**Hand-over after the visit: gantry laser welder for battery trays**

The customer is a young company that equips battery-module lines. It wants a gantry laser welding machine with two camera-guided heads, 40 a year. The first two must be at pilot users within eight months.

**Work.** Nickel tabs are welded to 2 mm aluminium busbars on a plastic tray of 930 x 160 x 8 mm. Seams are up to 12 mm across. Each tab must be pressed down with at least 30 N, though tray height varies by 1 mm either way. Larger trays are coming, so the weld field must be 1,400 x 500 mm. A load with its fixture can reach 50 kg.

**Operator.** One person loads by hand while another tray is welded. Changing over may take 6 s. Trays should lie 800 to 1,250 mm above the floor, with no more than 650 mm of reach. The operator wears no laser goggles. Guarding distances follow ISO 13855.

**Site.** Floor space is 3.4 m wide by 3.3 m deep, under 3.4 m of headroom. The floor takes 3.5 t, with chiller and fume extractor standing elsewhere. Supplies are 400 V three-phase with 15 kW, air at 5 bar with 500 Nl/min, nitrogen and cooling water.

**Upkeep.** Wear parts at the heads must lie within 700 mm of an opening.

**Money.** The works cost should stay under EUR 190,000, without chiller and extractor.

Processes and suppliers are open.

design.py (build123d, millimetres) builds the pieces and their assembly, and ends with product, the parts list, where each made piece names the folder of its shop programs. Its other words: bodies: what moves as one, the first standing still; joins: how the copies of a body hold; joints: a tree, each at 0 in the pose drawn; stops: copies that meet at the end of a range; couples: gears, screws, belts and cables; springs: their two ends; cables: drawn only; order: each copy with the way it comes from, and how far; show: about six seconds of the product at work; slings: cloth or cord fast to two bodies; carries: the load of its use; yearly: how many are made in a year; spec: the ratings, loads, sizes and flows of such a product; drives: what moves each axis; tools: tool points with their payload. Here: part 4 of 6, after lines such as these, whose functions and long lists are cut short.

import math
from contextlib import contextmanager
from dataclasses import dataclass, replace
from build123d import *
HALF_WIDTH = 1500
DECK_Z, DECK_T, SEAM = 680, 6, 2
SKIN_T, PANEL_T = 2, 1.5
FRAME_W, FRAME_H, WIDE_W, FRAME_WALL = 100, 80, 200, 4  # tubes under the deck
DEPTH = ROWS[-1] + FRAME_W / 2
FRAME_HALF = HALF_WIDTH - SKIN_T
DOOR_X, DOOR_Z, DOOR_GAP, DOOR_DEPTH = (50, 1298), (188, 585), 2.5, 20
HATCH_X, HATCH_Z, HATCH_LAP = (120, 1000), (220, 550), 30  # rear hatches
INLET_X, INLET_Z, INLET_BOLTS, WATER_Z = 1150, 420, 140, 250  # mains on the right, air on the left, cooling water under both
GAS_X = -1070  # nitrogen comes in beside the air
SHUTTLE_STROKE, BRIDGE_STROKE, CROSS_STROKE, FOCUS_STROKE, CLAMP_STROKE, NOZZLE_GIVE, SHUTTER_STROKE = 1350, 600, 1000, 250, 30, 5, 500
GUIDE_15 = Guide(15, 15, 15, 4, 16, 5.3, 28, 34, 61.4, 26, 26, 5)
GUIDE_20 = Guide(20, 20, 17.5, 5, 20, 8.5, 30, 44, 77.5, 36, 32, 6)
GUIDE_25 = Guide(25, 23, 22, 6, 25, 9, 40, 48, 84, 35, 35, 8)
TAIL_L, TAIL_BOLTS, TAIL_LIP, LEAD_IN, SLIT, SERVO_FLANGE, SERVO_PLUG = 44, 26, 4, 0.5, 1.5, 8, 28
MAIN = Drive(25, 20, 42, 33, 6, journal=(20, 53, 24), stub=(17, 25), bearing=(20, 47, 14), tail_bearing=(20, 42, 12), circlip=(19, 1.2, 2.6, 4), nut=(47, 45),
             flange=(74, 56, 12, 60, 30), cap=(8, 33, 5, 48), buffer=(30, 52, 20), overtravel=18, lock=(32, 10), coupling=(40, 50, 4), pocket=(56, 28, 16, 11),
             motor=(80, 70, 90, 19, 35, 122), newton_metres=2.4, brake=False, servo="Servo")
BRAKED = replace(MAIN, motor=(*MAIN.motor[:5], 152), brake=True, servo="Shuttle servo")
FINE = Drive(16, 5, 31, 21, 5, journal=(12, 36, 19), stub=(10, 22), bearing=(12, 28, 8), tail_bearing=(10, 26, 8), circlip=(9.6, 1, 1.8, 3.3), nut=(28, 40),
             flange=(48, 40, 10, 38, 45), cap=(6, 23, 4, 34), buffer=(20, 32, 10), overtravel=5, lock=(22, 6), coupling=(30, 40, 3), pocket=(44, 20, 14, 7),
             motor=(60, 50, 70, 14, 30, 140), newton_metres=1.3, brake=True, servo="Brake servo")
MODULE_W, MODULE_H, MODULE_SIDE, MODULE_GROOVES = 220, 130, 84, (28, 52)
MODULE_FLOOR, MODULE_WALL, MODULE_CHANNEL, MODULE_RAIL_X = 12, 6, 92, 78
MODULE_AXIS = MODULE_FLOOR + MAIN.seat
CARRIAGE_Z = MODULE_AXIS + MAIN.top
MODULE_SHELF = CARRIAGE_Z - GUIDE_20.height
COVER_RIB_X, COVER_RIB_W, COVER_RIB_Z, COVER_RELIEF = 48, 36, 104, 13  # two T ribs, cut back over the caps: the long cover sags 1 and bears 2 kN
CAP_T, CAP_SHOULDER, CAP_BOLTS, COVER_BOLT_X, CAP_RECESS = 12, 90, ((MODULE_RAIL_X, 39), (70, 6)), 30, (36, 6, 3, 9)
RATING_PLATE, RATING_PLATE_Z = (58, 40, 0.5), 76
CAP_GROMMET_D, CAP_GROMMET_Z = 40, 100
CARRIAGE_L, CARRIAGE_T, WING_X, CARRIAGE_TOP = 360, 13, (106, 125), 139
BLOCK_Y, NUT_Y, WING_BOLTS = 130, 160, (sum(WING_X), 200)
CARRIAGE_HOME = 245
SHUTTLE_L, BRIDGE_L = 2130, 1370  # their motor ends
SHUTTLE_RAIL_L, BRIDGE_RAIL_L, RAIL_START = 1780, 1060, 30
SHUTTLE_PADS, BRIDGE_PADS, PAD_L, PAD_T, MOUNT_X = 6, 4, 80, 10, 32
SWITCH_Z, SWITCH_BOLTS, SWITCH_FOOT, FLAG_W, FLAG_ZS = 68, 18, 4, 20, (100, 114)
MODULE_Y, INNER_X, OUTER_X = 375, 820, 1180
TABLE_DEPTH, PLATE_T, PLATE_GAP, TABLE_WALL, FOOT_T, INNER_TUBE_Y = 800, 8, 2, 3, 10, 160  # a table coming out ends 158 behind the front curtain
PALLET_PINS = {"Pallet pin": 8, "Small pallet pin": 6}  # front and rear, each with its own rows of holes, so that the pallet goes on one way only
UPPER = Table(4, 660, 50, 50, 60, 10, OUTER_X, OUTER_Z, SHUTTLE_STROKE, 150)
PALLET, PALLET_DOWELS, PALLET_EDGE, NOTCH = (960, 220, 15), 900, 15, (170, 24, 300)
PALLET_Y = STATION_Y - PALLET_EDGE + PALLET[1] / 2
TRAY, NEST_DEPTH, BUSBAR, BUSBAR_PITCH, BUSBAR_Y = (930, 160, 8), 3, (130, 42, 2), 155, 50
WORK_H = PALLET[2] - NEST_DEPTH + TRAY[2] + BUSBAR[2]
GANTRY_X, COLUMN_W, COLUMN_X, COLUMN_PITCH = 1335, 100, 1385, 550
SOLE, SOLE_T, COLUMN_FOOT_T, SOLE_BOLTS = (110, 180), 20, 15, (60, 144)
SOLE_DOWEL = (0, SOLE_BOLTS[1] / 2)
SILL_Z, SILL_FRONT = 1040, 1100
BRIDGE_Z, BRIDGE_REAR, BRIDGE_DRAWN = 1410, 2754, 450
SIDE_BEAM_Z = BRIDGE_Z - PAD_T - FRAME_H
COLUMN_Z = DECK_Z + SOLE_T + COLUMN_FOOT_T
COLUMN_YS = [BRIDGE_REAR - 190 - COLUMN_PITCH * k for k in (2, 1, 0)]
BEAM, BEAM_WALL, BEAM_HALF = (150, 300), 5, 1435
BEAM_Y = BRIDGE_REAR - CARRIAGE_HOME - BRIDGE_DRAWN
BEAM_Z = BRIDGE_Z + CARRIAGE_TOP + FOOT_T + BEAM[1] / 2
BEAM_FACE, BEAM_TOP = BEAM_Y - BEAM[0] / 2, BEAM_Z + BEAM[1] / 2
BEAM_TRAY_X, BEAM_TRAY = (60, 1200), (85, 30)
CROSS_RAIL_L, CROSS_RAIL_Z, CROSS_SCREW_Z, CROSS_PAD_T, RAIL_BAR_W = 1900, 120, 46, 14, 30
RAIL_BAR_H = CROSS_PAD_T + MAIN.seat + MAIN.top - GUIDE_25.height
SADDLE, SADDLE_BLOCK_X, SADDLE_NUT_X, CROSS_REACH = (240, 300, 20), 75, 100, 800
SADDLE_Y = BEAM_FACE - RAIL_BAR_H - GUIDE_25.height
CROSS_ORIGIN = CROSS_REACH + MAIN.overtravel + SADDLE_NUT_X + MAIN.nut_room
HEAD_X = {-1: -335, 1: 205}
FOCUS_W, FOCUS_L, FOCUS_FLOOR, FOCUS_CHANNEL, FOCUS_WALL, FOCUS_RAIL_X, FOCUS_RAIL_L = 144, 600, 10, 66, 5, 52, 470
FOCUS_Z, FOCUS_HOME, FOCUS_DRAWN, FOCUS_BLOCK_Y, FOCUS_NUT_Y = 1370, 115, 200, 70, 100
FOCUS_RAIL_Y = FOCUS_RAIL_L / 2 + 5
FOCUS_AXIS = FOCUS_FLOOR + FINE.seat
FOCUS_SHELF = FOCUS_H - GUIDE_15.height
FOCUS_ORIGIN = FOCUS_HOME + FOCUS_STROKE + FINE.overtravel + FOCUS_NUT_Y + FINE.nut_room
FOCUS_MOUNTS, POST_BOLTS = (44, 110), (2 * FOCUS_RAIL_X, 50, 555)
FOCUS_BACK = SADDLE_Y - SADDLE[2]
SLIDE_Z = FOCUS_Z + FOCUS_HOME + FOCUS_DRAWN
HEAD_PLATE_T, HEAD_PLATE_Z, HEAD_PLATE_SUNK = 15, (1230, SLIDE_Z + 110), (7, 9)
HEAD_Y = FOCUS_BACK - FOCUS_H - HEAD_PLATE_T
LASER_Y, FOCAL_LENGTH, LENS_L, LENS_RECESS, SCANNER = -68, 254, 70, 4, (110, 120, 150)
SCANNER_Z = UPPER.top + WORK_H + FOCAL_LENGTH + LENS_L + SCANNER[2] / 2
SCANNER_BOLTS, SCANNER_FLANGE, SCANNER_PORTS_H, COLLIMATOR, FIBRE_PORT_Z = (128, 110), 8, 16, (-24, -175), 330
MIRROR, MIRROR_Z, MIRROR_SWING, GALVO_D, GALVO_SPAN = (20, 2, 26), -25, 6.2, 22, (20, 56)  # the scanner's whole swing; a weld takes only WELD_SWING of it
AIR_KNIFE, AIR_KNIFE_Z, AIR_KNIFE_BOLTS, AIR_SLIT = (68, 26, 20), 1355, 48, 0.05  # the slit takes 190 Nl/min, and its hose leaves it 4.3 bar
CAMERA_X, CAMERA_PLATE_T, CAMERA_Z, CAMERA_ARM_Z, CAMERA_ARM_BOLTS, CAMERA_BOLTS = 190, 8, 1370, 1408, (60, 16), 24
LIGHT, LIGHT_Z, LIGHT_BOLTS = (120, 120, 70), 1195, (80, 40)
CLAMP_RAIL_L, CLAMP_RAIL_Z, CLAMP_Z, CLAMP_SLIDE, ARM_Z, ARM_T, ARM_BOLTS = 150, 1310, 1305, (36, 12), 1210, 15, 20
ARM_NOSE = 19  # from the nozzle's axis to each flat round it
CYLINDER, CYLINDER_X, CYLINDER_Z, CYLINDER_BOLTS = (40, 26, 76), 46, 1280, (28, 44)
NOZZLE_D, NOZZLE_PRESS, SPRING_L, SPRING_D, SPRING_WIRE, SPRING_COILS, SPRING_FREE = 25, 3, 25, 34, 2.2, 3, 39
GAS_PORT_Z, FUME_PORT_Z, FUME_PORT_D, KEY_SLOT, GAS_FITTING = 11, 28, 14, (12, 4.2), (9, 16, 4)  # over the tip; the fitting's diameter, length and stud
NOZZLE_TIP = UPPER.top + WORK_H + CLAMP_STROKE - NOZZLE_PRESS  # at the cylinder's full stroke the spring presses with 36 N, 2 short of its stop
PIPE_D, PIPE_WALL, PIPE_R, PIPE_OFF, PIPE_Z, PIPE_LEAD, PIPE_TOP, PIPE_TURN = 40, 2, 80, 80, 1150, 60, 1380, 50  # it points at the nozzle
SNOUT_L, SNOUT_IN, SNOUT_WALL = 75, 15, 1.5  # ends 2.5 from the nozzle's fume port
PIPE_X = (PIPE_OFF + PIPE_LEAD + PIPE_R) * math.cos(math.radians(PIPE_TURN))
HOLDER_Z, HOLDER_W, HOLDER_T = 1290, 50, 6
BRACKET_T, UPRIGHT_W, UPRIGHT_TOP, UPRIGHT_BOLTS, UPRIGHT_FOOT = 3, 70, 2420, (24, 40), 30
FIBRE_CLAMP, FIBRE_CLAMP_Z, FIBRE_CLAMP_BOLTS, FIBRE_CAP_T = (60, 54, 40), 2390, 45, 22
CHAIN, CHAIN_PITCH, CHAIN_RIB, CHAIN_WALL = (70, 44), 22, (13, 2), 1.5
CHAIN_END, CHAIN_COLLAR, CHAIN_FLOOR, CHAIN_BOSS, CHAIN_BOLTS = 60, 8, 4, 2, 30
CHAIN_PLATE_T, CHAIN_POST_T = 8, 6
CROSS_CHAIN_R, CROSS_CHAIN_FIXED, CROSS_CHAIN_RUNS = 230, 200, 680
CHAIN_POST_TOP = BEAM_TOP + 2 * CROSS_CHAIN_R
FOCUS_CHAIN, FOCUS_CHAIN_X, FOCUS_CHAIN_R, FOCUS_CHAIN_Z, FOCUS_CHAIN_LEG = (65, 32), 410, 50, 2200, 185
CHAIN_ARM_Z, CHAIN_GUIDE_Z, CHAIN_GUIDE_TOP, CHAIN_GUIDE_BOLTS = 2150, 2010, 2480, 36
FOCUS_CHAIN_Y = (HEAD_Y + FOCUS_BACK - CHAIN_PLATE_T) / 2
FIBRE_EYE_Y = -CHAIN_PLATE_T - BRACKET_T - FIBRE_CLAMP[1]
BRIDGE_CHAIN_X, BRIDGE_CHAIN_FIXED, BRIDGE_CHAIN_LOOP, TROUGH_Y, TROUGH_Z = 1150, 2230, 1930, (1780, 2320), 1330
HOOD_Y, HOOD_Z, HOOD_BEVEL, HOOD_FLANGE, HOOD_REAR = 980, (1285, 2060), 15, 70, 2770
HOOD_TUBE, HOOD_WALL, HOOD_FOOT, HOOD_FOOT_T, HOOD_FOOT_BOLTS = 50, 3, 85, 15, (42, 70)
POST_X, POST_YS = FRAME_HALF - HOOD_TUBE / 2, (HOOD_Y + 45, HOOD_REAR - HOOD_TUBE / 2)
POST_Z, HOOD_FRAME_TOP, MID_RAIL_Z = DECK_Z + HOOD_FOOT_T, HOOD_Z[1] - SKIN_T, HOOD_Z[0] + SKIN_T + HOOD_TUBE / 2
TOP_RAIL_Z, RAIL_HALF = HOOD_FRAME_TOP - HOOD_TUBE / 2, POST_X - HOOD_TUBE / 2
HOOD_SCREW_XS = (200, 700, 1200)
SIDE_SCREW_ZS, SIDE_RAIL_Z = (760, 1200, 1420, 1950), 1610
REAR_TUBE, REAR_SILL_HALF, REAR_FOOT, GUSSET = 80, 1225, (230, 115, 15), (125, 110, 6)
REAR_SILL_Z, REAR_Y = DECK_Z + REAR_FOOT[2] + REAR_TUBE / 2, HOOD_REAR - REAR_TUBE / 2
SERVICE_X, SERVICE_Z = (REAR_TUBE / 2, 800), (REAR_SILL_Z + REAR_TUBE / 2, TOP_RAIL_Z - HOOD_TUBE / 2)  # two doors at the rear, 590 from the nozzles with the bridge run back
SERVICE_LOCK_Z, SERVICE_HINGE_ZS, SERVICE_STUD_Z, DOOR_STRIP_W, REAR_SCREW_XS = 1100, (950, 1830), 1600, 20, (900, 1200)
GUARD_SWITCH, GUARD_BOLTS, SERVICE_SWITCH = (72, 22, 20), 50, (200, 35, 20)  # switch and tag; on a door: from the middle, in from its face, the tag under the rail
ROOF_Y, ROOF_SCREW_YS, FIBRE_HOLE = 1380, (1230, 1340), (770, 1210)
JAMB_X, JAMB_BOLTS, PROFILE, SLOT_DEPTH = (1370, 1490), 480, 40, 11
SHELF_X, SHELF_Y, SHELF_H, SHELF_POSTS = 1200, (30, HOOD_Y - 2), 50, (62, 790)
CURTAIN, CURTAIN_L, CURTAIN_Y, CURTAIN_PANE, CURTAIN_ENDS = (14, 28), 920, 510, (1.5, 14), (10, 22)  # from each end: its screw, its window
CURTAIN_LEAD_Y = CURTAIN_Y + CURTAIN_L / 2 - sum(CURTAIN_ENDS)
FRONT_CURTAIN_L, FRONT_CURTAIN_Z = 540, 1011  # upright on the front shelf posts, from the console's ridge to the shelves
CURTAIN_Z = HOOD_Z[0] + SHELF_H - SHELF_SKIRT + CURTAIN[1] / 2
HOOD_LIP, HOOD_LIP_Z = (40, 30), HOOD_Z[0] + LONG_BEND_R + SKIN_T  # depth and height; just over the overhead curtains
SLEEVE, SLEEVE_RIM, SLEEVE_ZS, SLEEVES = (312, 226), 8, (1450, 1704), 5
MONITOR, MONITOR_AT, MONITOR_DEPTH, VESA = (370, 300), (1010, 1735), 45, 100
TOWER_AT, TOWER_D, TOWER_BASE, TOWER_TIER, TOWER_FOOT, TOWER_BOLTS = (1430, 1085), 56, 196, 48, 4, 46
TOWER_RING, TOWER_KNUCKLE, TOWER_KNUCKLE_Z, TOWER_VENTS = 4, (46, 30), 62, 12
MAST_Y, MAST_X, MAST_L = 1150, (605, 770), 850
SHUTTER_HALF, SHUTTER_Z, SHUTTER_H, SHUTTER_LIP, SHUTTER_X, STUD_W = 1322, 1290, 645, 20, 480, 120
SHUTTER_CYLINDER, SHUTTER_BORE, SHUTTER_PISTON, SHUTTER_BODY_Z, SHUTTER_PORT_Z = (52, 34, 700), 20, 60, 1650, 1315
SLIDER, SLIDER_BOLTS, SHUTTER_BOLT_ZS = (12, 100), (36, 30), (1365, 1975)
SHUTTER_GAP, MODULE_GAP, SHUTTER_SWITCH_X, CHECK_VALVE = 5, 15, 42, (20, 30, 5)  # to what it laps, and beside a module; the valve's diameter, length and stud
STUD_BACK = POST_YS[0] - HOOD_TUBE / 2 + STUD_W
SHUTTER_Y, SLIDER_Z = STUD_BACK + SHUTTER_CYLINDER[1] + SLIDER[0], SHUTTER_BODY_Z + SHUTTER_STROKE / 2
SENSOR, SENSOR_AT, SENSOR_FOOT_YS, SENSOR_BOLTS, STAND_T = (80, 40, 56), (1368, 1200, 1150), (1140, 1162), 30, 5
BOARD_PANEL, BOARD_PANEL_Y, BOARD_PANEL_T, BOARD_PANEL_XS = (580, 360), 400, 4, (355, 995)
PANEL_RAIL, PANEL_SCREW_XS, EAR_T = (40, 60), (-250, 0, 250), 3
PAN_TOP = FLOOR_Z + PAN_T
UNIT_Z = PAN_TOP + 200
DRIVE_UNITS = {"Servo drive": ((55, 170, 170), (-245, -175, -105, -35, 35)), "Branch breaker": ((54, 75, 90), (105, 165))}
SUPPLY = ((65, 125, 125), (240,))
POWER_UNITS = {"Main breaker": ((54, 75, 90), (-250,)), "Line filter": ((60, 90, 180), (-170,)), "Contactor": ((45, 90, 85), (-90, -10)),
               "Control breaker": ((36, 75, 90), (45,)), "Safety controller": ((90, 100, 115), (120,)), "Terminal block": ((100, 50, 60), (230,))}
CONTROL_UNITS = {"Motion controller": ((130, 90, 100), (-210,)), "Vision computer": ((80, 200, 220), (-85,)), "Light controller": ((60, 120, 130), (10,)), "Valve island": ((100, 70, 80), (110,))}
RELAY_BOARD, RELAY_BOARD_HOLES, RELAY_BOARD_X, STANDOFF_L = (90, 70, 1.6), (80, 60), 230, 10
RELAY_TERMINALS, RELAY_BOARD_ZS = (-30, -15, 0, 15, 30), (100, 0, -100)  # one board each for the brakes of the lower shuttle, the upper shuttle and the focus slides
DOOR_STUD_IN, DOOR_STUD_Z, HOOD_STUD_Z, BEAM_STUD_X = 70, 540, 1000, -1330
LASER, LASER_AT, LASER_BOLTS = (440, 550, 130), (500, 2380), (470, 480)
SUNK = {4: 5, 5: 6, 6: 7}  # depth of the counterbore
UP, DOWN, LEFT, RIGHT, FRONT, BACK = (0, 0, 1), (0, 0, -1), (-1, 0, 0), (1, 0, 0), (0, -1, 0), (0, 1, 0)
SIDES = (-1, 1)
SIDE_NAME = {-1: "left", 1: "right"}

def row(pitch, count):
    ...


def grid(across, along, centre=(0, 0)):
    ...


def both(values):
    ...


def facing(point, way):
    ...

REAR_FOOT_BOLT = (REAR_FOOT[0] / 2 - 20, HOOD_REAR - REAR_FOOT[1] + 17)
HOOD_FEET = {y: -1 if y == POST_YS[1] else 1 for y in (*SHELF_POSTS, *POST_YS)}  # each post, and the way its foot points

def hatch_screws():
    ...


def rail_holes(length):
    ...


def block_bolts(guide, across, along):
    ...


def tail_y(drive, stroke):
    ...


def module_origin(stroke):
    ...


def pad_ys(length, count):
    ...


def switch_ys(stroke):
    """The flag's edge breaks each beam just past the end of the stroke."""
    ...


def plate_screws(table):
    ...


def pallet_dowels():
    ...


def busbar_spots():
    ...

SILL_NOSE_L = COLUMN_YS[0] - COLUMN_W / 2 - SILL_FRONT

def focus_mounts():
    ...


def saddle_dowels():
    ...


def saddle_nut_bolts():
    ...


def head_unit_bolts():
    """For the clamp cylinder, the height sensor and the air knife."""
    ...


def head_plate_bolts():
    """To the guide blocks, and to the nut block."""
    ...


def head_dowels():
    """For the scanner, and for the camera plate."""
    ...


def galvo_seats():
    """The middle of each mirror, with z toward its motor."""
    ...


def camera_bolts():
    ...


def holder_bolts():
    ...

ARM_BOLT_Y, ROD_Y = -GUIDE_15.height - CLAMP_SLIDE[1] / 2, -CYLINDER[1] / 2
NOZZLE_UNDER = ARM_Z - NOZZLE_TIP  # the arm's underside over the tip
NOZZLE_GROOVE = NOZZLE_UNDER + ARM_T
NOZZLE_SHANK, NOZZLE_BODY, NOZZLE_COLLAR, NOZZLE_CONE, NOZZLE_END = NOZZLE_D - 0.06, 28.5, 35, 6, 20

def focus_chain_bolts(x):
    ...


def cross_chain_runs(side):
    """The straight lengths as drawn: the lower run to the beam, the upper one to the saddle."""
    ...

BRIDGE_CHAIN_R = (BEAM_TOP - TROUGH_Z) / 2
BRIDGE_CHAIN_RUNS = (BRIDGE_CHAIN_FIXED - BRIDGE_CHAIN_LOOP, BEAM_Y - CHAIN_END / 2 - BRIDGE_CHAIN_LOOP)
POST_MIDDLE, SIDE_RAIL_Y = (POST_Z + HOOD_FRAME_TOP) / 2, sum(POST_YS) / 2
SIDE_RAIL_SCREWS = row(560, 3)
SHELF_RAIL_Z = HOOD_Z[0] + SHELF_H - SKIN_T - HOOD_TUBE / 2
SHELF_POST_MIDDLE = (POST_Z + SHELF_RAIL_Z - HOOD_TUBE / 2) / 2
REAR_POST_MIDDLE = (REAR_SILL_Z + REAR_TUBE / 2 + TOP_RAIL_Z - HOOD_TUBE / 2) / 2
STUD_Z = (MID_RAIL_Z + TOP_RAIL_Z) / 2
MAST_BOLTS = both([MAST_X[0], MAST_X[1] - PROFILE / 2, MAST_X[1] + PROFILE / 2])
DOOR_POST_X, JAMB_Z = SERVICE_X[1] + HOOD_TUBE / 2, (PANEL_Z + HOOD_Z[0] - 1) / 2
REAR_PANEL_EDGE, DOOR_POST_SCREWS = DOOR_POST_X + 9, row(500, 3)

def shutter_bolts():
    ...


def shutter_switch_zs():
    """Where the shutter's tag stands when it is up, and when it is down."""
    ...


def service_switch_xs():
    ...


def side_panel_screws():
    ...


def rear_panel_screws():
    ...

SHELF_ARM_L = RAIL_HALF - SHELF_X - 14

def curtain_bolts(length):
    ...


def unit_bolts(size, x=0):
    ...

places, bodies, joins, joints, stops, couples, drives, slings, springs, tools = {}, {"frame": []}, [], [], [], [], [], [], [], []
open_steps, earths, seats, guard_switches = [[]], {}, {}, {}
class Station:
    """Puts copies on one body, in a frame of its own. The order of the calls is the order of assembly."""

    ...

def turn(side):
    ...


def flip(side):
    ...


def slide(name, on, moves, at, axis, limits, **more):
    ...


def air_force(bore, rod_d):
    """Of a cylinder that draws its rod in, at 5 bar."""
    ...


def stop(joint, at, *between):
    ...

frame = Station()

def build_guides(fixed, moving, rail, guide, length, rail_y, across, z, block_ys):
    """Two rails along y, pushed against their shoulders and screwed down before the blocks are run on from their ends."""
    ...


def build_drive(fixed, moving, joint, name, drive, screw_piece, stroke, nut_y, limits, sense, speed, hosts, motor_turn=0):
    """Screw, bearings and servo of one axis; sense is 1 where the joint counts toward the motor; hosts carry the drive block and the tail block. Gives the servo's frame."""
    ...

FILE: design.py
def build_module(fixed, moving, joint, name, kind, drive, length, stroke, rail_l, pads, drawn, limits, sense, switches):
    """Gives the frames of its servo and of its limit switches."""
    centre, origin = CARRIAGE_HOME + drawn, module_origin(stroke)
    fixed.dowels(UP, [(seats[name][k], [(0, pad_ys(length, pads)[k], 0)]) for k in (0, -1)])
    channel = fixed.put(f"{kind} body")
    fixed.screws((8, 20), [(x, y, MODULE_FLOOR) for x in both([MOUNT_X]) for y in pad_ys(length, pads)[:-1]])
    build_guides(fixed, [moving] * 2, f"{kind} rail", GUIDE_20, rail_l, RAIL_START + rail_l / 2, 2 * MODULE_RAIL_X, MODULE_SHELF, [centre + y for y in both([BLOCK_Y])])
    servo = build_drive(fixed.at(Pos(0, origin, MODULE_AXIS)), moving, joint, name, drive, f"{kind} screw", stroke, centre + NUT_Y - origin, limits, sense, 500, channel * 2)
    fixed.screws((8, 20), [(x, pad_ys(length, pads)[-1], MODULE_FLOOR) for x in both([MOUNT_X])], reach=100)
    carriage, floor = fixed.on(moving).at(Pos(0, centre, 0)), CARRIAGE_Z + CARRIAGE_T
    table = carriage.put("Carriage")
    carriage.screws((5, 12), [(x, y, floor - SUNK[5]) for x, y in block_bolts(GUIDE_20, 2 * MODULE_RAIL_X, 2 * BLOCK_Y)])
    carriage.screws((6, 16), [(x, NUT_Y + y, floor - SUNK[6]) for x, y in MAIN.carriage_bolts])
    carriage.put("Glide strip", *[(x, 0, floor) for x in both([COVER_RIB_X])], glue=table)
    caps = []
    for piece, end in (("Front cap", fixed), ("Motor cap", fixed.at(Location((0, length, 0), (0, 0, 180))))):
        caps.append(end.put(piece, way=FRONT, travel=30))
        end.screws((4, 16), [(side * x, SUNK[4], z) for side in SIDES for x, z in CAP_BOLTS], FRONT)
    fixed.put("Cap grommet", facing((0, length, CAP_GROMMET_Z), BACK), way=BACK, travel=20, snap=caps[1])
    fixed.put("Rating plate", Location((0, 0, RATING_PLATE_Z), (90, 0, 0)), way=FRONT, travel=10, glue=caps[0])
    fixed.put(f"{kind} cover")
    fixed.screws((4, 10), [(x, y, MODULE_H) for x in both([COVER_BOLT_X]) for y in (CAP_T / 2, length - CAP_T / 2)], kind="Button")
    ends = [fixed.at(Pos(MODULE_W / 2, y, SWITCH_Z)) for y in switch_ys(stroke)] * switches
    for end in ends:
        end.put("Limit switch", path=[(0, 0, -15), (40, 0, 0)])
        end.screws((3, 8), [(SWITCH_FOOT, y, 0) for y in row(SWITCH_BOLTS, 2)], RIGHT)
    if switches:
        carriage.put("Limit flag", (WING_X[1], 0, 0))
        carriage.screws((4, 8), [(WING_X[1] + PANEL_T, 0, z) for z in FLAG_ZS], RIGHT, "Button")
    return servo, ends


def build_shuttle(table, name):
    joint, body, kind = name + " shuttle", name + " table", name.capitalize()
    limits = (-MAIN.overtravel - table.drawn, SHUTTLE_STROKE + MAIN.overtravel - table.drawn)
    slide(joint, "frame", body, [0, table.y, table.top], list(BACK), limits)
    modules = {side: build_module(frame.at(Pos(side * table.module_x, MODULE_Y, table.module_z)), body, joint, f"{name} {SIDE_NAME[side]}", "Shuttle", BRAKED, SHUTTLE_L, SHUTTLE_STROKE,
                                  SHUTTLE_RAIL_L, SHUTTLE_PADS, table.drawn, limits, 1, side > 0) for side in SIDES}
    moving, foot_z = Station(body, Pos(0, table.y, table.frame_top)), -table.inner_h - FOOT_T
    with moving.aside(name + " table frame", travel=100):
        inner = moving.put(f"{kind} inner tube", *[(0, y, -table.inner_h / 2) for y in both([INNER_TUBE_Y])])
        moving.put("Carriage foot", *[Pos(x, 0, foot_z + FOOT_T) * flip(-1) for x in both([table.module_x])], way=DOWN, weld=inner)
        outer = moving.put(f"{kind} outer tube", *[(0, y, -table.tube / 2) for y in both([table.outer_y])])
        for k, side in enumerate(SIDES):
            moving.put(f"{kind} rib", *[(x, side * (table.outer_y + INNER_TUBE_Y) / 2, -table.tube / 2) for x in row(table.plate_w, table.plates - 1)], weld=[inner[k], outer[k]])
        for side in SIDES:
            moving.put(f"{kind} edge strip", Location((side * (table.half - TABLE_WALL), 0, -table.tube / 2), (0, 90 * side, 0)), way=(side, 0, 0), weld=inner + outer)
    moving.rivet_nuts(5, TABLE_WALL, UP, [(copy, [(x + u, side * y, 0) for x in table.plate_xs for u in us])
                                          for tubes, y, us in ((inner, INNER_TUBE_Y, [0]), (outer, table.outer_y, table.edge_screws)) for side, copy in zip(SIDES, tubes)])
    moving.screws((8, 25), [(x, y, foot_z + FOOT_T) for side in SIDES for x, y in grid(*WING_BOLTS, (side * table.module_x, 0))])
    plates = moving.put(f"{kind} table plate", *[(x, 0, PLATE_T) for x in table.plate_xs])
    moving.screws((5, 20), [(x + u, v, PLATE_T) for x in table.plate_xs for u, v in plate_screws(table)], kind="Countersunk")
    load = moving.at(Pos(table.pallet_x, PALLET_Y, PLATE_T))
    with load.aside(name + " pallet", travel=15):
        pallet = load.put("Pallet")
        for pin, (x, y) in zip(PALLET_PINS, pallet_dowels()):
            load.put(pin, (x, y, 0), way=DOWN, travel=20, glue=pallet)
    joins.extend([pallet[0], copy, "rests"] for copy, x in zip(plates, table.plate_xs) if abs(x - table.pallet_x) < (table.plate_w + PALLET[0]) / 2)
    nest = PALLET[2] - NEST_DEPTH
    tray = load.add("Cell tray", (0, 0, nest))
    load.step(tray + load.add("Busbar", *[(x, y, nest + TRAY[2]) for x, y in busbar_spots()]) + load.add("Flexible circuit", (0, 0, nest + TRAY[2])), travel=15)
    joins.append([tray[0], pallet[0], "rests"])
    tools.append({"on": plates[1], "at": [0, table.y, table.top], "payload_kg": 50})
    return modules


def build_side_support(side):
    x, sill_z, name = side * COLUMN_X, SILL_Z - COLUMN_W / 2, SIDE_NAME[side] + " side support"
    frame.dowels(UP, [(seats[name][k], [(x, COLUMN_YS[k] + SOLE_DOWEL[1], DECK_Z + SOLE_T)]) for k in (0, -1)])
    with frame.aside(name):
        columns = []
        for y in COLUMN_YS:
            foot = frame.put("Column foot", Pos(x, y, COLUMN_Z) * flip(-1))
            columns += frame.put("Column", (x, y, (COLUMN_Z + SIDE_BEAM_Z) / 2), weld=foot)
        frame.put("Sill nose", (x, SILL_FRONT + SILL_NOSE_L / 2, sill_z), way=FRONT, weld=columns[:1])
        for k, y in enumerate(COLUMN_YS[:2]):
            frame.put("Sill", (x, y + COLUMN_PITCH / 2, sill_z), weld=columns[k:k + 2])
        beam = frame.put("Side beam", (side * GANTRY_X, BRIDGE_REAR - BRIDGE_L / 2, SIDE_BEAM_Z + FRAME_H / 2), weld=columns)
        trough = frame.put("Chain trough", Pos(side * (GANTRY_X - WIDE_W / 2), sum(TROUGH_Y) / 2, TROUGH_Z) * turn(side), way=(-side, 0, 0), weld=beam)
        seats[f"bridge {SIDE_NAME[side]}"] = frame.put("Module pad", *[(side * GANTRY_X, BRIDGE_REAR - y, BRIDGE_Z - PAD_T) for y in pad_ys(BRIDGE_L, BRIDGE_PADS)], weld=beam)
    frame.screws((12, 30), [(u, v, COLUMN_Z) for y in COLUMN_YS for u, v in grid(*SOLE_BOLTS, (x, y))])
    frame.rivet_nuts(5, BRACKET_T, UP, [(trough[0], [(side * BRIDGE_CHAIN_X, BRIDGE_CHAIN_FIXED + CHAIN_END / 2 + v, TROUGH_Z) for v in row(CHAIN_BOLTS, 2)])])
    back = SENSOR_AT[1] + SENSOR[1] / 2
    frame.put("Sensor stand", (x, back, SILL_Z))
    frame.screws((5, 10), [(x, y, SILL_Z + STAND_T) for y in SENSOR_FOOT_YS], kind="Button")
    frame.put("Beam sensor", Pos(side * SENSOR_AT[0], *SENSOR_AT[1:]) * flip(side), way=FRONT, travel=20)
    frame.screws((4, 12), [(x, back + STAND_T, SENSOR_AT[2] + z) for z in row(SENSOR_BOLTS, 2)], BACK, "Button")


def cross_frame(side):
    """Of that side's cross drive: y outboard, z forward from the beam."""
    return Plane((side * CROSS_ORIGIN, BEAM_FACE - CROSS_PAD_T - MAIN.seat, BEAM_Z - side * CROSS_SCREW_Z), x_dir=(0, 0, -side), z_dir=FRONT).location


def build_bridge():
    limits = (BRIDGE_DRAWN - BRIDGE_STROKE - MAIN.overtravel, BRIDGE_DRAWN + MAIN.overtravel)
    slide("bridge", "frame", "bridge", [0, BEAM_Y, BEAM_Z], list(BACK), limits)
    modules = {side: build_module(frame.at(Location((side * GANTRY_X, BRIDGE_REAR, BRIDGE_Z), (0, 0, 180))), "bridge", "bridge", f"bridge {SIDE_NAME[side]}", "Bridge", MAIN, BRIDGE_L, BRIDGE_STROKE,
                                  BRIDGE_RAIL_L, BRIDGE_PADS, BRIDGE_DRAWN, limits, -1, side > 0) for side in SIDES}
    bridge, foot_z = Station("bridge"), BRIDGE_Z + CARRIAGE_TOP
    face = bridge.at(Plane((0, BEAM_FACE, BEAM_Z), x_dir=DOWN, z_dir=FRONT).location)
    with bridge.aside("beam"):
        beam = bridge.put("Beam", (0, BEAM_Y, BEAM_Z))
        for side in SIDES:
            bridge.put("Beam end", Location((side * BEAM_HALF, BEAM_Y, BEAM_Z), (0, 90 * side, 0)), way=(side, 0, 0), weld=beam)
            bridge.put("Carriage foot", Pos(side * GANTRY_X, BEAM_Y, foot_z + FOOT_T) * flip(-1), way=DOWN, weld=beam)
            bridge.put("Beam tray", Location((side * sum(BEAM_TRAY_X) / 2, BEAM_Y + (BEAM[0] + BEAM_TRAY[0]) / 2, BEAM_TOP - BEAM_TRAY[1]), (0, 0, 90)), way=BACK, weld=beam)
            seat = bridge.at(cross_frame(side) * Pos(0, 0, -MAIN.seat - CROSS_PAD_T))
            drive_pad = seat.put("Drive pad", (0, MAIN.motor_y / 2, 0), weld=beam)
            seats[f"{SIDE_NAME[side]} cross"] = drive_pad + seat.put("Tail pad", (0, tail_y(MAIN, CROSS_STROKE) - TAIL_L / 2, 0), weld=beam)
        face.put("Rail bar", *[(x, 0, 0) for x in both([CROSS_RAIL_Z])], weld=beam)
    earths["beam"] = bridge.earth((BEAM_STUD_X, BEAM_Y, BEAM_TOP), UP, BACK, beam)
    bridge.screws((8, 25), [(x, y, foot_z + FOOT_T) for side in SIDES for x, y in grid(*WING_BOLTS, (side * GANTRY_X, BEAM_Y))])
    blocks = [(SIDE_NAME[side] + " saddle", HEAD_X[side] + x) for side in SIDES for x in both([SADDLE_BLOCK_X])]
    build_guides(face, [body for body, _ in blocks], "Cross rail", GUIDE_25, CROSS_RAIL_L, 0, 2 * CROSS_RAIL_Z, RAIL_BAR_H, [x for _, x in blocks])
    return modules


def build_cross_slide(side):
    name, out = SIDE_NAME[side], side * HEAD_X[side]
    joint, body = name + " cross slide", name + " saddle"
    limits = sorted(side * (end - out) for end in (CROSS_REACH - CROSS_STROKE - MAIN.overtravel, CROSS_REACH + MAIN.overtravel))
    slide(joint, "bridge", body, [HEAD_X[side], SADDLE_Y, BEAM_Z], list(RIGHT), limits, after={SIDE_NAME[-side] + " cross slide": -side * CROSS_REACH - HEAD_X[-side]})
    return build_drive(Station("bridge", cross_frame(side)), body, joint, name + " cross", MAIN, "Cross screw", CROSS_STROKE, out + SADDLE_NUT_X - CROSS_ORIGIN, limits, side, 500, seats[name + " cross"])


def build_focus_slide(side):
    name = SIDE_NAME[side]
    joint, body = name + " focus slide", name + " head"
    saddle = Station(name + " saddle", Location((HEAD_X[side], SADDLE_Y, BEAM_Z), (90, 0, 0)) * turn(-side))
    slab = saddle.put("Saddle")
    saddle.dowels(UP, [(slab[0], [(x, -side * y, SADDLE[2]) for x, y in saddle_dowels()])])
    saddle.screws((6, 20), [(x, y, SADDLE[2] - SUNK[6]) for x, y in block_bolts(GUIDE_25, 2 * SADDLE_BLOCK_X, 2 * CROSS_RAIL_Z)])
    saddle.screws((6, 25), [(x, y, SADDLE[2] - SUNK[6]) for x, y in saddle_nut_bolts()])
    saddle.put("Saddle buffer" if side < 0 else "Proximity switch", facing((SADDLE[0] / 2, -CROSS_RAIL_Z / 2, SADDLE[2] / 2), RIGHT), way=RIGHT, travel=15)
    fixed, centre = Station(saddle.body, Location((HEAD_X[side], FOCUS_BACK, FOCUS_Z), (90, 0, 0))), FOCUS_HOME + FOCUS_DRAWN
    limits = (-FOCUS_DRAWN - FINE.overtravel, FOCUS_STROKE - FOCUS_DRAWN + FINE.overtravel)
    slide(joint, saddle.body, body, [HEAD_X[side], HEAD_Y, SLIDE_Z], list(UP), limits, after={"upper shuttle": -SHUTTLE_STROKE})
    channel = fixed.put("Focus body")
    fixed.screws((6, 25), [(x, BEAM_Z - FOCUS_Z + y, FOCUS_FLOOR) for x, y in focus_mounts()])
    build_guides(fixed, [body] * 2, "Focus rail", GUIDE_15, FOCUS_RAIL_L, FOCUS_RAIL_Y, 2 * FOCUS_RAIL_X, FOCUS_SHELF, [centre + y for y in both([FOCUS_BLOCK_Y])])
    servo = build_drive(fixed.at(Pos(0, FOCUS_ORIGIN, FOCUS_AXIS)), body, joint, name + " focus", FINE, "Focus screw", FOCUS_STROKE, centre + FOCUS_NUT_Y - FOCUS_ORIGIN, limits, 1, 250, channel * 2, 90 * side)
    back = Station(saddle.body, Pos(HEAD_X[side], FOCUS_BACK, 0))
    back.put("Chain post", way=BACK, travel=20)
    back.screws((5, 16), [(x, CHAIN_POST_T, z) for x, z in grid(*POST_BOLTS[:2], (0, FOCUS_Z + POST_BOLTS[2]))], BACK)
    back.put("Chain guide", Pos(0, -CHAIN_PLATE_T / 2, 0) * turn(side), travel=200)
    back.screws((5, 14), [(x, CHAIN_POST_T, z) for x, z in grid(POST_BOLTS[0], CHAIN_GUIDE_BOLTS, (0, CHAIN_GUIDE_Z))], BACK)
    return servo


def toward_pipe(side, z):
    """On the laser's axis, with x toward that head's fume pipe."""
    return Location((0, LASER_Y, z), (0, 0, -90 + side * (90 - PIPE_TURN)))


def build_head(side):
    name = SIDE_NAME[side]
    head, face = Station(name + " head", Pos(HEAD_X[side], HEAD_Y, 0)), lambda spots, y, hand=1: [(hand * x, y, z) for x, z in spots]
    slab = head.put("Head plate", (0, 0, SLIDE_Z), way=FRONT)
    head.dowels(FRONT, [(slab[0], face(sum(head_dowels(), []), 0, -side))])
    head.screws((4, 12), face(head_plate_bolts()[0], HEAD_PLATE_SUNK[0]), FRONT)
    head.screws((5, 16), face(head_plate_bolts()[1], HEAD_PLATE_SUNK[1]), FRONT)

    clamp, nozzle = head.on(name + " clamp"), head.on(name + " nozzle").at(toward_pipe(side, NOZZLE_TIP))
    head.put("Clamp rail", Location((0, 0, CLAMP_RAIL_Z), (90, 0, 0)), way=FRONT)
    head.screws((4, GUIDE_15.bolt_l), [(0, GUIDE_15.sink - GUIDE_15.rail_h, CLAMP_RAIL_Z + z) for z in rail_holes(CLAMP_RAIL_L)], FRONT)
    clamp.put("Guide block 15", Location((0, 0, CLAMP_Z), (90, 0, 0)), way=DOWN, travel=105)
    cylinder = head.add("Clamp cylinder", (-side * CYLINDER_X, 0, CYLINDER_Z)) + clamp.add("Clamp rod", (-side * CYLINDER_X, ROD_Y, CYLINDER_Z))
    head.step(cylinder, FRONT)
    head.put("Height sensor", (side * CYLINDER_X, 0, CYLINDER_Z), way=FRONT)
    head.put("Air knife", (0, 0, AIR_KNIFE_Z), way=FRONT)
    head.screws((4, 35), face(head_unit_bolts(), -CYLINDER[1]), FRONT)
    with clamp.aside(name + " clamp arm", FRONT, 100):
        clamp.put("Clamp slide", (0, -GUIDE_15.height, CLAMP_Z))
        arm = clamp.put("Clamp arm", Pos(0, 0, ARM_Z + ARM_T / 2) * flip(-side), way=DOWN)
        clamp.screws((5, 25), [(x, ARM_BOLT_Y, ARM_Z) for x in row(ARM_BOLTS, 2)], DOWN)
        spring = clamp.put("Nozzle spring", (0, LASER_Y, ARM_Z - SPRING_L), way=DOWN)
        foot = nozzle.put("Nozzle", way=DOWN)
        clip = nozzle.put("Circlip 25", (0, 0, NOZZLE_GROOVE), travel=10, snap=foot)
        nozzle.on(clamp.body).screws((4, 8), [(ARM_NOSE, 0, NOZZLE_UNDER + ARM_T / 2)], RIGHT, "Button")
        nozzle.put("Gas fitting", facing((-NOZZLE_COLLAR / 2, 0, GAS_PORT_Z), LEFT), way=LEFT, travel=10)
    clamp.screws((4, 16), face(grid(GUIDE_15.hole_across, GUIDE_15.hole_along, (0, CLAMP_Z)), -GUIDE_15.height - CLAMP_SLIDE[1]), FRONT)
    clamp.screws((6, 25), [(-side * CYLINDER_X, ROD_Y, ARM_Z)], DOWN)
    slide(name + " clamp", head.body, clamp.body, head.point(0, LASER_Y, ARM_Z), list(DOWN), (0, CLAMP_STROKE), after={name + " focus slide": 20})
    slide(name + " nozzle", clamp.body, nozzle.body, head.point(0, LASER_Y, ARM_Z), list(UP), (0, NOZZLE_GIVE))
    for at in (0, CLAMP_STROKE):
        stop(name + " clamp", at, *cylinder)
    stop(name + " nozzle", 0, *clip, *arm)
    stop(name + " nozzle", NOZZLE_GIVE, *foot, *arm)
    drives.append({"joint": name + " clamp", "by": cylinder, "rated": 80, "peak": air_force(20, 10), "speed": 100})
    springs.append({"copy": spring[0], "from": [clamp.body, head.point(0, LASER_Y, ARM_Z)], "to": [nozzle.body, head.point(0, LASER_Y, ARM_Z - SPRING_L)]})

    front = -CAMERA_PLATE_T
    with head.aside(name + " camera", FRONT, 150):
        head.put("Camera plate", Pos(0, front / 2, 0) * turn(side))
        head.put("Camera", (side * CAMERA_X, front, CAMERA_Z), way=FRONT)
        light = Pos(side * CAMERA_X, front, LIGHT_Z)
        head.step(head.add("Light", light) + head.add("Light diffuser", light * Pos(0, -LIGHT[1] / 2, -1 - LIGHT[2] / 2)), FRONT)
        head.screws((4, 16), face(camera_bolts(), 0, side), BACK)
    head.screws((5, 20), face(grid(*CAMERA_ARM_BOLTS, (0, CAMERA_ARM_Z)), front), FRONT)
    with head.aside(name + " fume pipe", FRONT, 150):
        mouth = head.at(toward_pipe(side, PIPE_Z) * Pos(PIPE_OFF, 0, 0))
        pipe = mouth.put("Fume pipe")
        mouth.put("Fume snout", facing((SNOUT_IN, 0, 0), LEFT), way=LEFT, travel=30, weld=pipe)
        head.put("Pipe holder", (side * PIPE_X, front, HOLDER_Z), weld=pipe)
    head.screws((5, 14), face(holder_bolts(), front - HOLDER_T, side), FRONT)
    upright, eye = -CHAIN_PLATE_T - BRACKET_T, head.at(Pos(0, FIBRE_EYE_Y, FIBRE_CLAMP_Z))
    with head.aside(name + " upright", FRONT, 100):
        head.put("Fibre upright", (0, -CHAIN_PLATE_T, SLIDE_Z))
        seat = eye.put("Fibre clamp", way=FRONT)
        head.screws((5, 16), [(x, -CHAIN_PLATE_T, FIBRE_CLAMP_Z) for x in row(UPRIGHT_BOLTS[0], 2)], BACK)
        head.put("Chain arm", Pos(0, -CHAIN_PLATE_T / 2, 0) * turn(side), way=BACK)
        head.screws((5, 10), face(grid(*UPRIGHT_BOLTS, (0, CHAIN_ARM_Z)), upright), FRONT, "Button")
    head.screws((5, 20), face(grid(*UPRIGHT_BOLTS, (0, SLIDE_Z + UPRIGHT_FOOT)), upright), FRONT)
    bush = eye.put("Fibre bush", way=FRONT, clamp=seat)
    eye.put("Fibre cap", turn(-1), way=FRONT, clamp=bush)
    eye.screws((5, 35), [(x, -FIBRE_CAP_T, 0) for x in row(FIBRE_CLAMP_BOLTS, 2)], FRONT)
    optics, lens_z = head.at(Pos(0, 0, SCANNER_Z)), -SCANNER[2] / 2
    scanner = optics.add("Scanner") + optics.add("Field lens", (0, LASER_Y, lens_z)) + optics.add("Cover glass", (0, LASER_Y, lens_z - LENS_L + LENS_RECESS))
    for which, place in galvo_seats().items():
        joint, galvo = f"{name} {which} mirror", optics.at(place)
        motor = galvo.add("Galvo motor") + galvo.on(joint).add("Galvo mirror")
        joints.append({"name": joint, "type": "hinge", "on": head.body, "moves": joint, "at": galvo.point(0, 0, 0), "axis": galvo.way(UP), "range": [-MIRROR_SWING, MIRROR_SWING]})
        drives.append({"joint": joint, "by": motor, "rated": 0.03, "peak": 0.15, "speed": 800})
        scanner += motor
    head.step(scanner, FRONT, 250)
    head.screws((5, 20), face(grid(*SCANNER_BOLTS, (0, SCANNER_Z)), -SCANNER_FLANGE), FRONT)
    tools.append({"on": scanner[0], "at": head.point(0, LASER_Y, UPPER.top + WORK_H), "payload_kg": 4})
    return head


def build_chain(piece, bracket, fixed, moving, place, radius, runs, turns=(0, 0)):
    """Gives the two corners of its loop."""
    ends = [station.at(place) for station in (fixed, moving)]
    chain = ends[0].add(piece)
    brackets = [end.add(bracket, Location((run, side * radius, 0), (angle, 0, 0)))[0] for end, side, run, angle in zip(ends, SIDES, runs, turns)]
    open_steps[-1].append({"put": chain + brackets, "in_place": "threaded"})
    slings.append([chain[0], fixed.body, moving.body])
    return [ends[0].corner(-radius, -radius, 0, radius), ends[1].corner(-radius, radius, 0, radius)]


def build_chains(side):
    """Gives the corners of the three loops."""
    name, h = SIDE_NAME[side], CHAIN[1] / 2
    bridge, saddle, head = Station("bridge"), Station(name + " saddle"), Station(name + " head")
    place = Plane((side * BRIDGE_CHAIN_X, BRIDGE_CHAIN_LOOP, TROUGH_Z + h + BRIDGE_CHAIN_R), x_dir=BACK, z_dir=RIGHT).location
    loops = [build_chain("Bridge chain", "Chain bracket", frame, bridge, place, BRIDGE_CHAIN_R, BRIDGE_CHAIN_RUNS)]
    frame.screws((5, 16), [(side * BRIDGE_CHAIN_X, BRIDGE_CHAIN_FIXED + CHAIN_END / 2 + v, TROUGH_Z + CHAIN_FLOOR) for v in row(CHAIN_BOLTS, 2)], kind="Button", reach=700)
    bridge.screws((5, 10), [(side * BRIDGE_CHAIN_X, BEAM_Y + v, BEAM_TOP + CHAIN_FLOOR) for v in row(CHAIN_BOLTS, 2)], kind="Button", reach=50)
    place = Plane((side * (CROSS_CHAIN_FIXED + cross_chain_runs(side)[0]), BEAM_Y, BEAM_TOP + h + CROSS_CHAIN_R), x_dir=(-side, 0, 0), z_dir=(0, side, 0)).location
    loops.append(build_chain(f"{name.capitalize()} cross chain", "Chain bracket", bridge, saddle, place, CROSS_CHAIN_R, cross_chain_runs(side)))
    bridge.screws((5, 10), [(side * (CROSS_CHAIN_FIXED - CHAIN_END / 2) + u, BEAM_Y, BEAM_TOP + CHAIN_FLOOR) for u in row(CHAIN_BOLTS, 2)], kind="Button", reach=50, then=(0, 300, 0))
    saddle.screws((5, 10), [(HEAD_X[side] + u, BEAM_Y, CHAIN_POST_TOP + CHAIN_FLOOR) for u in row(CHAIN_BOLTS, 2)], kind="Button", reach=50)
    x = lambda out: HEAD_X[side] + side * out
    place = Plane((x(FOCUS_CHAIN_X + FOCUS_CHAIN_R), FOCUS_CHAIN_Y, FOCUS_CHAIN_Z + FOCUS_CHAIN_LEG), x_dir=DOWN, z_dir=(0, side, 0)).location
    loops.append(build_chain("Focus chain", "Focus chain bracket", saddle, head, place, FOCUS_CHAIN_R, (FOCUS_CHAIN_LEG, FOCUS_CHAIN_LEG), (90 - 90 * side, 90 + 90 * side)))
    head.screws((5, 14), [(x(out), HEAD_Y - CHAIN_PLATE_T, z) for out, z in focus_chain_bolts(FOCUS_CHAIN_X)], FRONT)
    saddle.screws((5, 14), [(x(out), FOCUS_BACK, z) for out, z in focus_chain_bolts(FOCUS_CHAIN_X + 2 * FOCUS_CHAIN_R)], BACK)
    return loops

def build_electrics():
    """Gives the frame of each device, by its copy's name."""
    devices = {}
    for k, (piece, x, units) in enumerate([("Drive panel", -x, {**DRIVE_UNITS, supply: SUPPLY}) for x, supply in zip(BOARD_PANEL_XS[::-1], ("Scanner supply", "Power supply"))]
                                          + [("Control panel", BOARD_PANEL_XS[0], CONTROL_UNITS), ("Power panel", BOARD_PANEL_XS[1], POWER_UNITS)], 1):
        panel = frame.at(Pos(x, BOARD_PANEL_Y, PAN_TOP))
        face = panel.at(Pos(0, 0, UNIT_Z - PAN_TOP))
        with panel.aside(f"electrical panel {k}", path=[(0, 0, 12), (0, -BOARD_PANEL_Y - 60, 0)]):
            panel.put(piece)
            for unit, (size, xs) in units.items():
                devices.update(zip(face.put(unit, *[(u, 0, 0) for u in xs], way=FRONT), [(face.at(Pos(u, 0, 0)), size) for u in xs]))
                face.screws((4, 8), [(u, -EAR_T, z) for middle in xs for u, z in unit_bolts(size, middle)], FRONT, "Button")
            for z in RELAY_BOARD_ZS if piece == "Control panel" else ():
                board = face.at(Location((RELAY_BOARD_X, 0, z), (90, 0, 0)))
                board.put("Standoff", *[(u, v, 0) for u, v in grid(*RELAY_BOARD_HOLES)], travel=10)
                board.put("Relay board", (0, 0, STANDOFF_L))
                board.screws((3, 6), [(u, v, STANDOFF_L + RELAY_BOARD[2]) for u, v in grid(*RELAY_BOARD_HOLES)])
        panel.screws((5, 16), [(u, 0, PANEL_RAIL[1] / 2) for u in PANEL_SCREW_XS], FRONT, "Button", reach=BOARD_PANEL_Y)
    rear = frame.at(Pos(0, DEPTH + SKIN_T, 0))
    for side in SIDES:
        frame.put("Fibre laser", (side * LASER_AT[0], LASER_AT[1], PAN_TOP), path=[(0, 0, HATCH_Z[0] - PAN_TOP + 10), (0, 750, 0)])
        frame.screws((6, 16), [(x, y, PAN_TOP + EAR_T) for x, y in grid(*LASER_BOLTS, (side * LASER_AT[0], LASER_AT[1]))])
        rear.put("Rear hatch", (side * sum(HATCH_X) / 2, 0, sum(HATCH_Z) / 2), way=BACK)
        rear.screws((4, 10), [(side * x, PANEL_T, z) for x, z in hatch_screws()], BACK, "Button")
    for piece, x in (("Air unit", -INLET_X), ("Gas unit", GAS_X), ("Isolator", INLET_X)):
        rear.put(piece, (x, 0, INLET_Z), way=BACK)
        rear.screws((4, 10), [(x, EAR_T, INLET_Z + z) for z in row(INLET_BOLTS, 2)], BACK, "Button")
    return devices


def build_shutter():
    shutter, cylinders, (w, depth, _) = Station("shutter"), [], SHUTTER_CYLINDER
    for x in both([SHUTTER_X]):
        cylinders.append(frame.add("Shutter cylinder", (x, STUD_BACK, SHUTTER_BODY_Z)) + shutter.add("Shutter slider", (x, STUD_BACK, SLIDER_Z)))
        frame.step(cylinders[-1], path=[(0, 120, 0), (0, 0, 800)])
        frame.screws((6, 40), [(x + u, STUD_BACK + depth - SUNK[6], z) for u, z in shutter_bolts()], BACK, reach=80, then=(0, 0, 800))
        frame.put("Check valve", facing((x - w / 2, STUD_BACK + depth / 2, SHUTTER_PORT_Z), LEFT), path=[(-10, 0, 0), (0, 120, 0), (0, 0, 800)])
        drives.append({"joint": "shutter", "by": cylinders[-1], "rated": 110, "peak": air_force(SHUTTER_BORE, 0), "speed": 500})
    beside = lambda y, z, way: Plane((SHUTTER_SWITCH_X - SHUTTER_X, y, z), x_dir=UP, z_dir=way).location
    for name, z in zip(("shutter up", "shutter down"), shutter_switch_zs()):
        frame.at(beside(STUD_BACK, z, BACK)).guard_switch(name, (800, 0, 0))
    with shutter.aside("shutter leaf", path=[(0, 120, 0), (0, 0, 900)]):
        shutter.put("Shutter", (0, SHUTTER_Y, 0))
        shutter.at(beside(SHUTTER_Y, shutter_switch_zs()[0], FRONT)).guard_tag()
    shutter.screws((6, 12), [(u, SHUTTER_Y + PANEL_T, z) for x in both([SHUTTER_X]) for u, z in grid(*SLIDER_BOLTS, (x, SLIDER_Z))], BACK)
    slide("shutter", "frame", "shutter", [0, SHUTTER_Y, SLIDER_Z], list(DOWN), (0, SHUTTER_STROKE))
    for at in (0, SHUTTER_STROKE):
        stop("shutter", at, *cylinders[0])


def build_hood():
    """Gives the posts that the service doors hang on, and the strips behind them."""
    sideways = lambda side: (side, 0, 0)
    with frame.aside("hood frame", travel=1900):
        posts, side_rails, jambs = {}, {}, {}
        for side in SIDES:
            for piece, y, heading in zip(("Front post", "Rear post"), POST_YS, (turn(side), Rot(Z=45 - 45 * side))):
                foot = frame.put("Hood foot", Pos(side * POST_X, y, DECK_Z) * turn(HOOD_FEET[y]))
                posts[side, y] = frame.put(piece, Pos(side * POST_X, y, POST_MIDDLE) * heading, weld=foot)[0]
            side_rails[side] = frame.put("Side rail", *[Pos(side * POST_X, SIDE_RAIL_Y, z) * turn(side) for z in (SIDE_RAIL_Z, TOP_RAIL_Z)], way=sideways(side), weld=[posts[side, y] for y in POST_YS])
        fronts, rears = ([posts[side, y] for side in SIDES] for y in POST_YS)
        rails = frame.put("Hood rail", Location((0, POST_YS[0], MID_RAIL_Z), (180, 0, 0)), (0, POST_YS[0], TOP_RAIL_Z), way=FRONT, weld=fronts)
        studs = frame.put("Shutter stud", *[(x, STUD_BACK - STUD_W / 2, STUD_Z) for x in both([SHUTTER_X])], way=FRONT, travel=150, weld=rails)
        frame.put("Mast rail", (0, MAST_Y, TOP_RAIL_Z), weld=[side_rails[side][1] for side in SIDES])
        sill = frame.put("Rear sill", (0, REAR_Y, REAR_SILL_Z), way=BACK)
        frame.put("Rear foot", (0, HOOD_REAR - REAR_FOOT[1] / 2, DECK_Z), way=DOWN, weld=sill)
        rear_rail = frame.put("Rear rail", (0, POST_YS[1], TOP_RAIL_Z), weld=rears)
        mullion = frame.put("Rear mullion", (0, REAR_Y, REAR_POST_MIDDLE), way=BACK, weld=sill + rear_rail)
        door_posts, door_strips = {}, {}
        for side in SIDES:
            door_posts[side] = frame.put("Door post", Pos(side * DOOR_POST_X, POST_YS[1], REAR_POST_MIDDLE) * flip(side), way=BACK, weld=sill + rear_rail)
            door_strips[side] = [frame.put("Door strip", Location((side * x, HOOD_REAR - DOOR_DEPTH, REAR_POST_MIDDLE), (90, 0, 0)), way=BACK, weld=post)[0]
                                 for x, post in ((SERVICE_X[0] + DOOR_STRIP_W / 2, mullion), (SERVICE_X[1] - DOOR_STRIP_W / 2, door_posts[side]))]
            earths[f"beside {SIDE_NAME[side]} service door"] = frame.earth((side * DOOR_POST_X, HOOD_REAR - HOOD_TUBE, SERVICE_STUD_Z), FRONT, DOWN, door_posts[side])
        frame.put("Gusset", *[Pos(side * REAR_TUBE / 2, REAR_Y, REAR_SILL_Z + REAR_TUBE / 2) * turn(side) for side in SIDES], way=FRONT, weld=sill + mullion)
        for side in SIDES:
            jambs[side] = frame.put("Jamb", Pos(0, HOOD_Y, JAMB_Z) * flip(side), way=FRONT, weld=[posts[side, POST_YS[0]]])[0]
        earths["hood"] = frame.earth((POST_X, POST_YS[0] + HOOD_TUBE / 2, HOOD_STUD_Z), BACK, UP, fronts[1:])
        across = lambda y, z, xs=HOOD_SCREW_XS: [(x, y, z) for x in both(xs)]
        frame.rivet_nuts(5, HOOD_WALL, DOWN, [(rails[0], across(POST_YS[0], MID_RAIL_Z - HOOD_TUBE / 2)), (rear_rail[0], across(HOOD_REAR - SERVICE_SWITCH[1], SERVICE_Z[1], service_switch_xs()))])
        frame.rivet_nuts(5, HOOD_WALL, UP, [(rails[1], across(POST_YS[0], HOOD_FRAME_TOP)), *[(side_rails[side][1], [(side * POST_X, y, HOOD_FRAME_TOP) for y in ROOF_SCREW_YS]) for side in SIDES]])
        frame.rivet_nuts(5, HOOD_WALL, BACK, [(sill[0], across(HOOD_REAR, REAR_SILL_Z, REAR_SCREW_XS)), (rear_rail[0], across(HOOD_REAR, TOP_RAIL_Z, REAR_SCREW_XS)),
                                              *[(door_posts[side][0], [(side * REAR_PANEL_EDGE, HOOD_REAR, REAR_POST_MIDDLE + z) for z in DOOR_POST_SCREWS]) for side in SIDES],
                                              (studs[0], [(SHUTTER_SWITCH_X - SHUTTER_X, STUD_BACK, z + v) for z in shutter_switch_zs() for v in row(GUARD_BOLTS, 2)]),
                                              *[(post, [(side * POST_X, HOOD_REAR, z) for z in SIDE_SCREW_ZS]) for side, post in zip(SIDES, rears)]])
        frame.rivet_nuts(6, HOOD_WALL, BACK, [(stud, [(x + u, STUD_BACK, z) for u, z in shutter_bolts()]) for stud, x in zip(studs, both([SHUTTER_X]))])
        for side in SIDES:
            frame.rivet_nuts(5, HOOD_WALL, sideways(side), [(posts[side, y], [(side * FRAME_HALF, y, z) for z in SIDE_SCREW_ZS]) for y in POST_YS]
                             + [(copy, [(side * FRAME_HALF, SIDE_RAIL_Y + v, z) for v in SIDE_RAIL_SCREWS]) for copy, z in zip(side_rails[side], (SIDE_RAIL_Z, TOP_RAIL_Z))])
            frame.rivet_nuts(4, SKIN_T, sideways(-side), [(jambs[side], [(side * JAMB_X[0], HOOD_Y + PROFILE / 2, JAMB_Z + z) for z in row(JAMB_BOLTS, 2)])])
            frame.put("Jamb profile", (side * (JAMB_X[0] - PROFILE / 2), HOOD_Y + PROFILE / 2, JAMB_Z), way=FRONT)
            frame.screws((4, 40), [(side * (JAMB_X[0] - PROFILE + SLOT_DEPTH), HOOD_Y + PROFILE / 2, JAMB_Z + z) for z in row(JAMB_BOLTS, 2)], sideways(-side))
    frame.screws((5, 20), [(x, REAR_FOOT_BOLT[1], DECK_Z + REAR_FOOT[2]) for x in both([REAR_FOOT_BOLT[0]])])
    for side in SIDES:
        frame.screws((5, 20), [(side * POST_X, y + HOOD_FEET[y] * v, POST_Z) for y in POST_YS for v in HOOD_FOOT_BOLTS], then=(side * 60, 0, 0))

    build_shutter()
    face = frame.at(Pos(0, HOOD_Y, 0))
    with face.aside("hood front", FRONT, 250):
        front, monitor = face.put("Hood front"), face.at(Pos(MONITOR_AT[0], 0, MONITOR_AT[1]))
        face.put("Hood lip", (0, 0, HOOD_LIP_Z), way=FRONT, weld=front)
        monitor.step(monitor.add("Monitor") + monitor.add("Screen") + monitor.add("Monitor gasket"), FRONT)
        monitor.put("Monitor bracket", way=BACK)
        monitor.screws((4, 10), [(x, MONITOR_DEPTH + SKIN_T, z) for x, z in grid(VESA, VESA)], BACK, "Button")
    for level, way in zip(HOOD_Z, (DOWN, UP)):
        frame.screws((5, 12), [(x, POST_YS[0], level) for x in both(HOOD_SCREW_XS)], way, "Button")
    for spot in [(SLEEVE[0] * (k + 0.5) - HALF_WIDTH, 0, z) for z in SLEEVE_ZS for k in range(SLEEVES)]:
        sleeve = face.add("Sleeve frame", spot)
        face.step(sleeve + face.add("Sleeve pocket", spot), FRONT, 20)
        joins.append([sleeve[0], front[0], "glue"])

    roof = frame.at(Pos(0, 0, HOOD_FRAME_TOP))
    with roof.aside("roof"):
        sheet = roof.put("Roof")
        roof.put("Wall grommet", *[(x, FIBRE_HOLE[1], SKIN_T) for x in both(FIBRE_HOLE[:1])], travel=20, snap=sheet)
        roof.put("Lead grommet", facing((*TOWER_AT, 0), DOWN), way=DOWN, travel=10, snap=sheet)
        roof.rivet_nuts(4, SKIN_T, UP, [(sheet[0], [(TOWER_AT[0], TOWER_AT[1] + v, SKIN_T) for v in row(TOWER_BOLTS, 2)])])
    roof.screws((5, 12), [(x, y, SKIN_T) for x in both([POST_X]) for y in ROOF_SCREW_YS], kind="Button")
    roof.put("Slim mast", *[(x, MAST_Y, SKIN_T) for x in both(MAST_X[:1])])
    roof.put("Wide mast", *[(x, MAST_Y, SKIN_T) for x in both(MAST_X[1:])])
    roof.screws((8, 25), [(x, MAST_Y, -HOOD_WALL) for x in MAST_BOLTS], DOWN, reach=HOOD_TUBE, then=(0, 350, 0))
    roof.put("Boom", Location((0, MAST_Y, SKIN_T + MAST_L + PROFILE / 2), (0, 90, 0)))
    roof.screws((8, 60), [(x, MAST_Y, SKIN_T + MAST_L + PROFILE) for x in MAST_BOLTS])
    tower = roof.at(Pos(*TOWER_AT, SKIN_T))
    tower.put("Tower base")
    tower.screws((4, 12), [(0, y, TOWER_FOOT) for y in row(TOWER_BOLTS, 2)], kind="Button")
    for k, colour in enumerate(("Green", "Amber", "Red")):
        tower.put(f"{colour} lamp", (0, 0, TOWER_BASE + k * TOWER_TIER))
        tower.put("Tower ring", (0, 0, TOWER_BASE + (k + 1) * TOWER_TIER - TOWER_RING))

    for side in SIDES:
        name, outside = SIDE_NAME[side], side * (FRAME_HALF + PANEL_T)
        frame.put("Side panel", (side * (FRAME_HALF + PANEL_T / 2), 0, 0), way=sideways(side))
        frame.screws((5, 12), [(outside, y, z) for y, z in side_panel_screws()], sideways(side), "Button")
        frame.put("Rear panel", Pos(0, HOOD_REAR + PANEL_T / 2, 0) * turn(side), way=BACK)
        frame.screws((5, 12), [(side * x, HOOD_REAR + PANEL_T, z) for x, z in rear_panel_screws()], BACK, "Button")
        with frame.aside(name + " shelf", sideways(side), 400):
            uprights = []
            for y in SHELF_POSTS:
                foot = frame.put("Hood foot", (side * POST_X, y, DECK_Z))
                uprights += frame.put("Shelf post", Pos(side * POST_X, y, SHELF_POST_MIDDLE) * turn(side), weld=foot)
            rail = frame.put("Shelf rail", (side * POST_X, sum(SHELF_Y) / 2, SHELF_RAIL_Z), weld=uprights)
            arms = frame.put("Shelf arm", *[(side * (RAIL_HALF - SHELF_ARM_L / 2), y, SHELF_RAIL_Z) for y in SHELF_POSTS], weld=rail)
            shelf = frame.put(f"{name.capitalize()} shelf", (0, 0, HOOD_Z[0] + SHELF_H), weld=rail + arms)
            frame.put("Lead grommet", facing((side * (SHELF_X + SKIN_T), CURTAIN_LEAD_Y, CURTAIN_Z), sideways(side)), path=[(side * 10, 0, 0), (0, 0, -60)], snap=shelf)
            frame.rivet_nuts(5, HOOD_WALL, sideways(side), [(post, [(side * FRAME_HALF, y, z) for z in SIDE_SCREW_ZS[:2]]) for post, y in zip(uprights, SHELF_POSTS)])
            frame.rivet_nuts(4, SKIN_T, sideways(-side), [(shelf[0], [(side * SHELF_X, CURTAIN_Y + v, CURTAIN_Z) for v in curtain_bolts(CURTAIN_L)])])
            frame.rivet_nuts(4, HOOD_WALL, sideways(-side), [(uprights[0], [(side * RAIL_HALF, SHELF_POSTS[0], FRONT_CURTAIN_Z + z) for z in curtain_bolts(FRONT_CURTAIN_L)])])
        frame.screws((5, 20), [(side * POST_X, y + v, POST_Z) for y in SHELF_POSTS for v in HOOD_FOOT_BOLTS])
        frame.put("Shelf panel", (side * (FRAME_HALF + PANEL_T / 2), 0, 0), way=sideways(side))
        frame.screws((5, 12), [(outside, y, z) for y in SHELF_POSTS for z in SIDE_SCREW_ZS[:2]], sideways(side), "Button")
        under_shelf = [(-20, 0, 0), (0, -side * 30, 0), (-280, 0, 0), (0, 0, 150)]  # off its post, down, inward below the shelf's edge, and out to the front
        for piece, pane, length, path, place in (("Light curtain", f"{name.capitalize()} curtain window", CURTAIN_L, None, Pos(side * SHELF_X, CURTAIN_Y, CURTAIN_Z)),
                                                 ("Front curtain", "Front curtain window", FRONT_CURTAIN_L, under_shelf, Location((side * RAIL_HALF, SHELF_POSTS[0], FRONT_CURTAIN_Z), (90, 0, 0)))):
            curtain = frame.at(place * turn(side))
            curtain.step(curtain.add(piece) + curtain.add(pane), LEFT, path=path)
            curtain.screws((4, 20), [(SUNK[4] - CURTAIN[0], y, 0) for y in curtain_bolts(length)], LEFT, reach=10, then=(0, 0, -150))
    return door_posts, door_strips
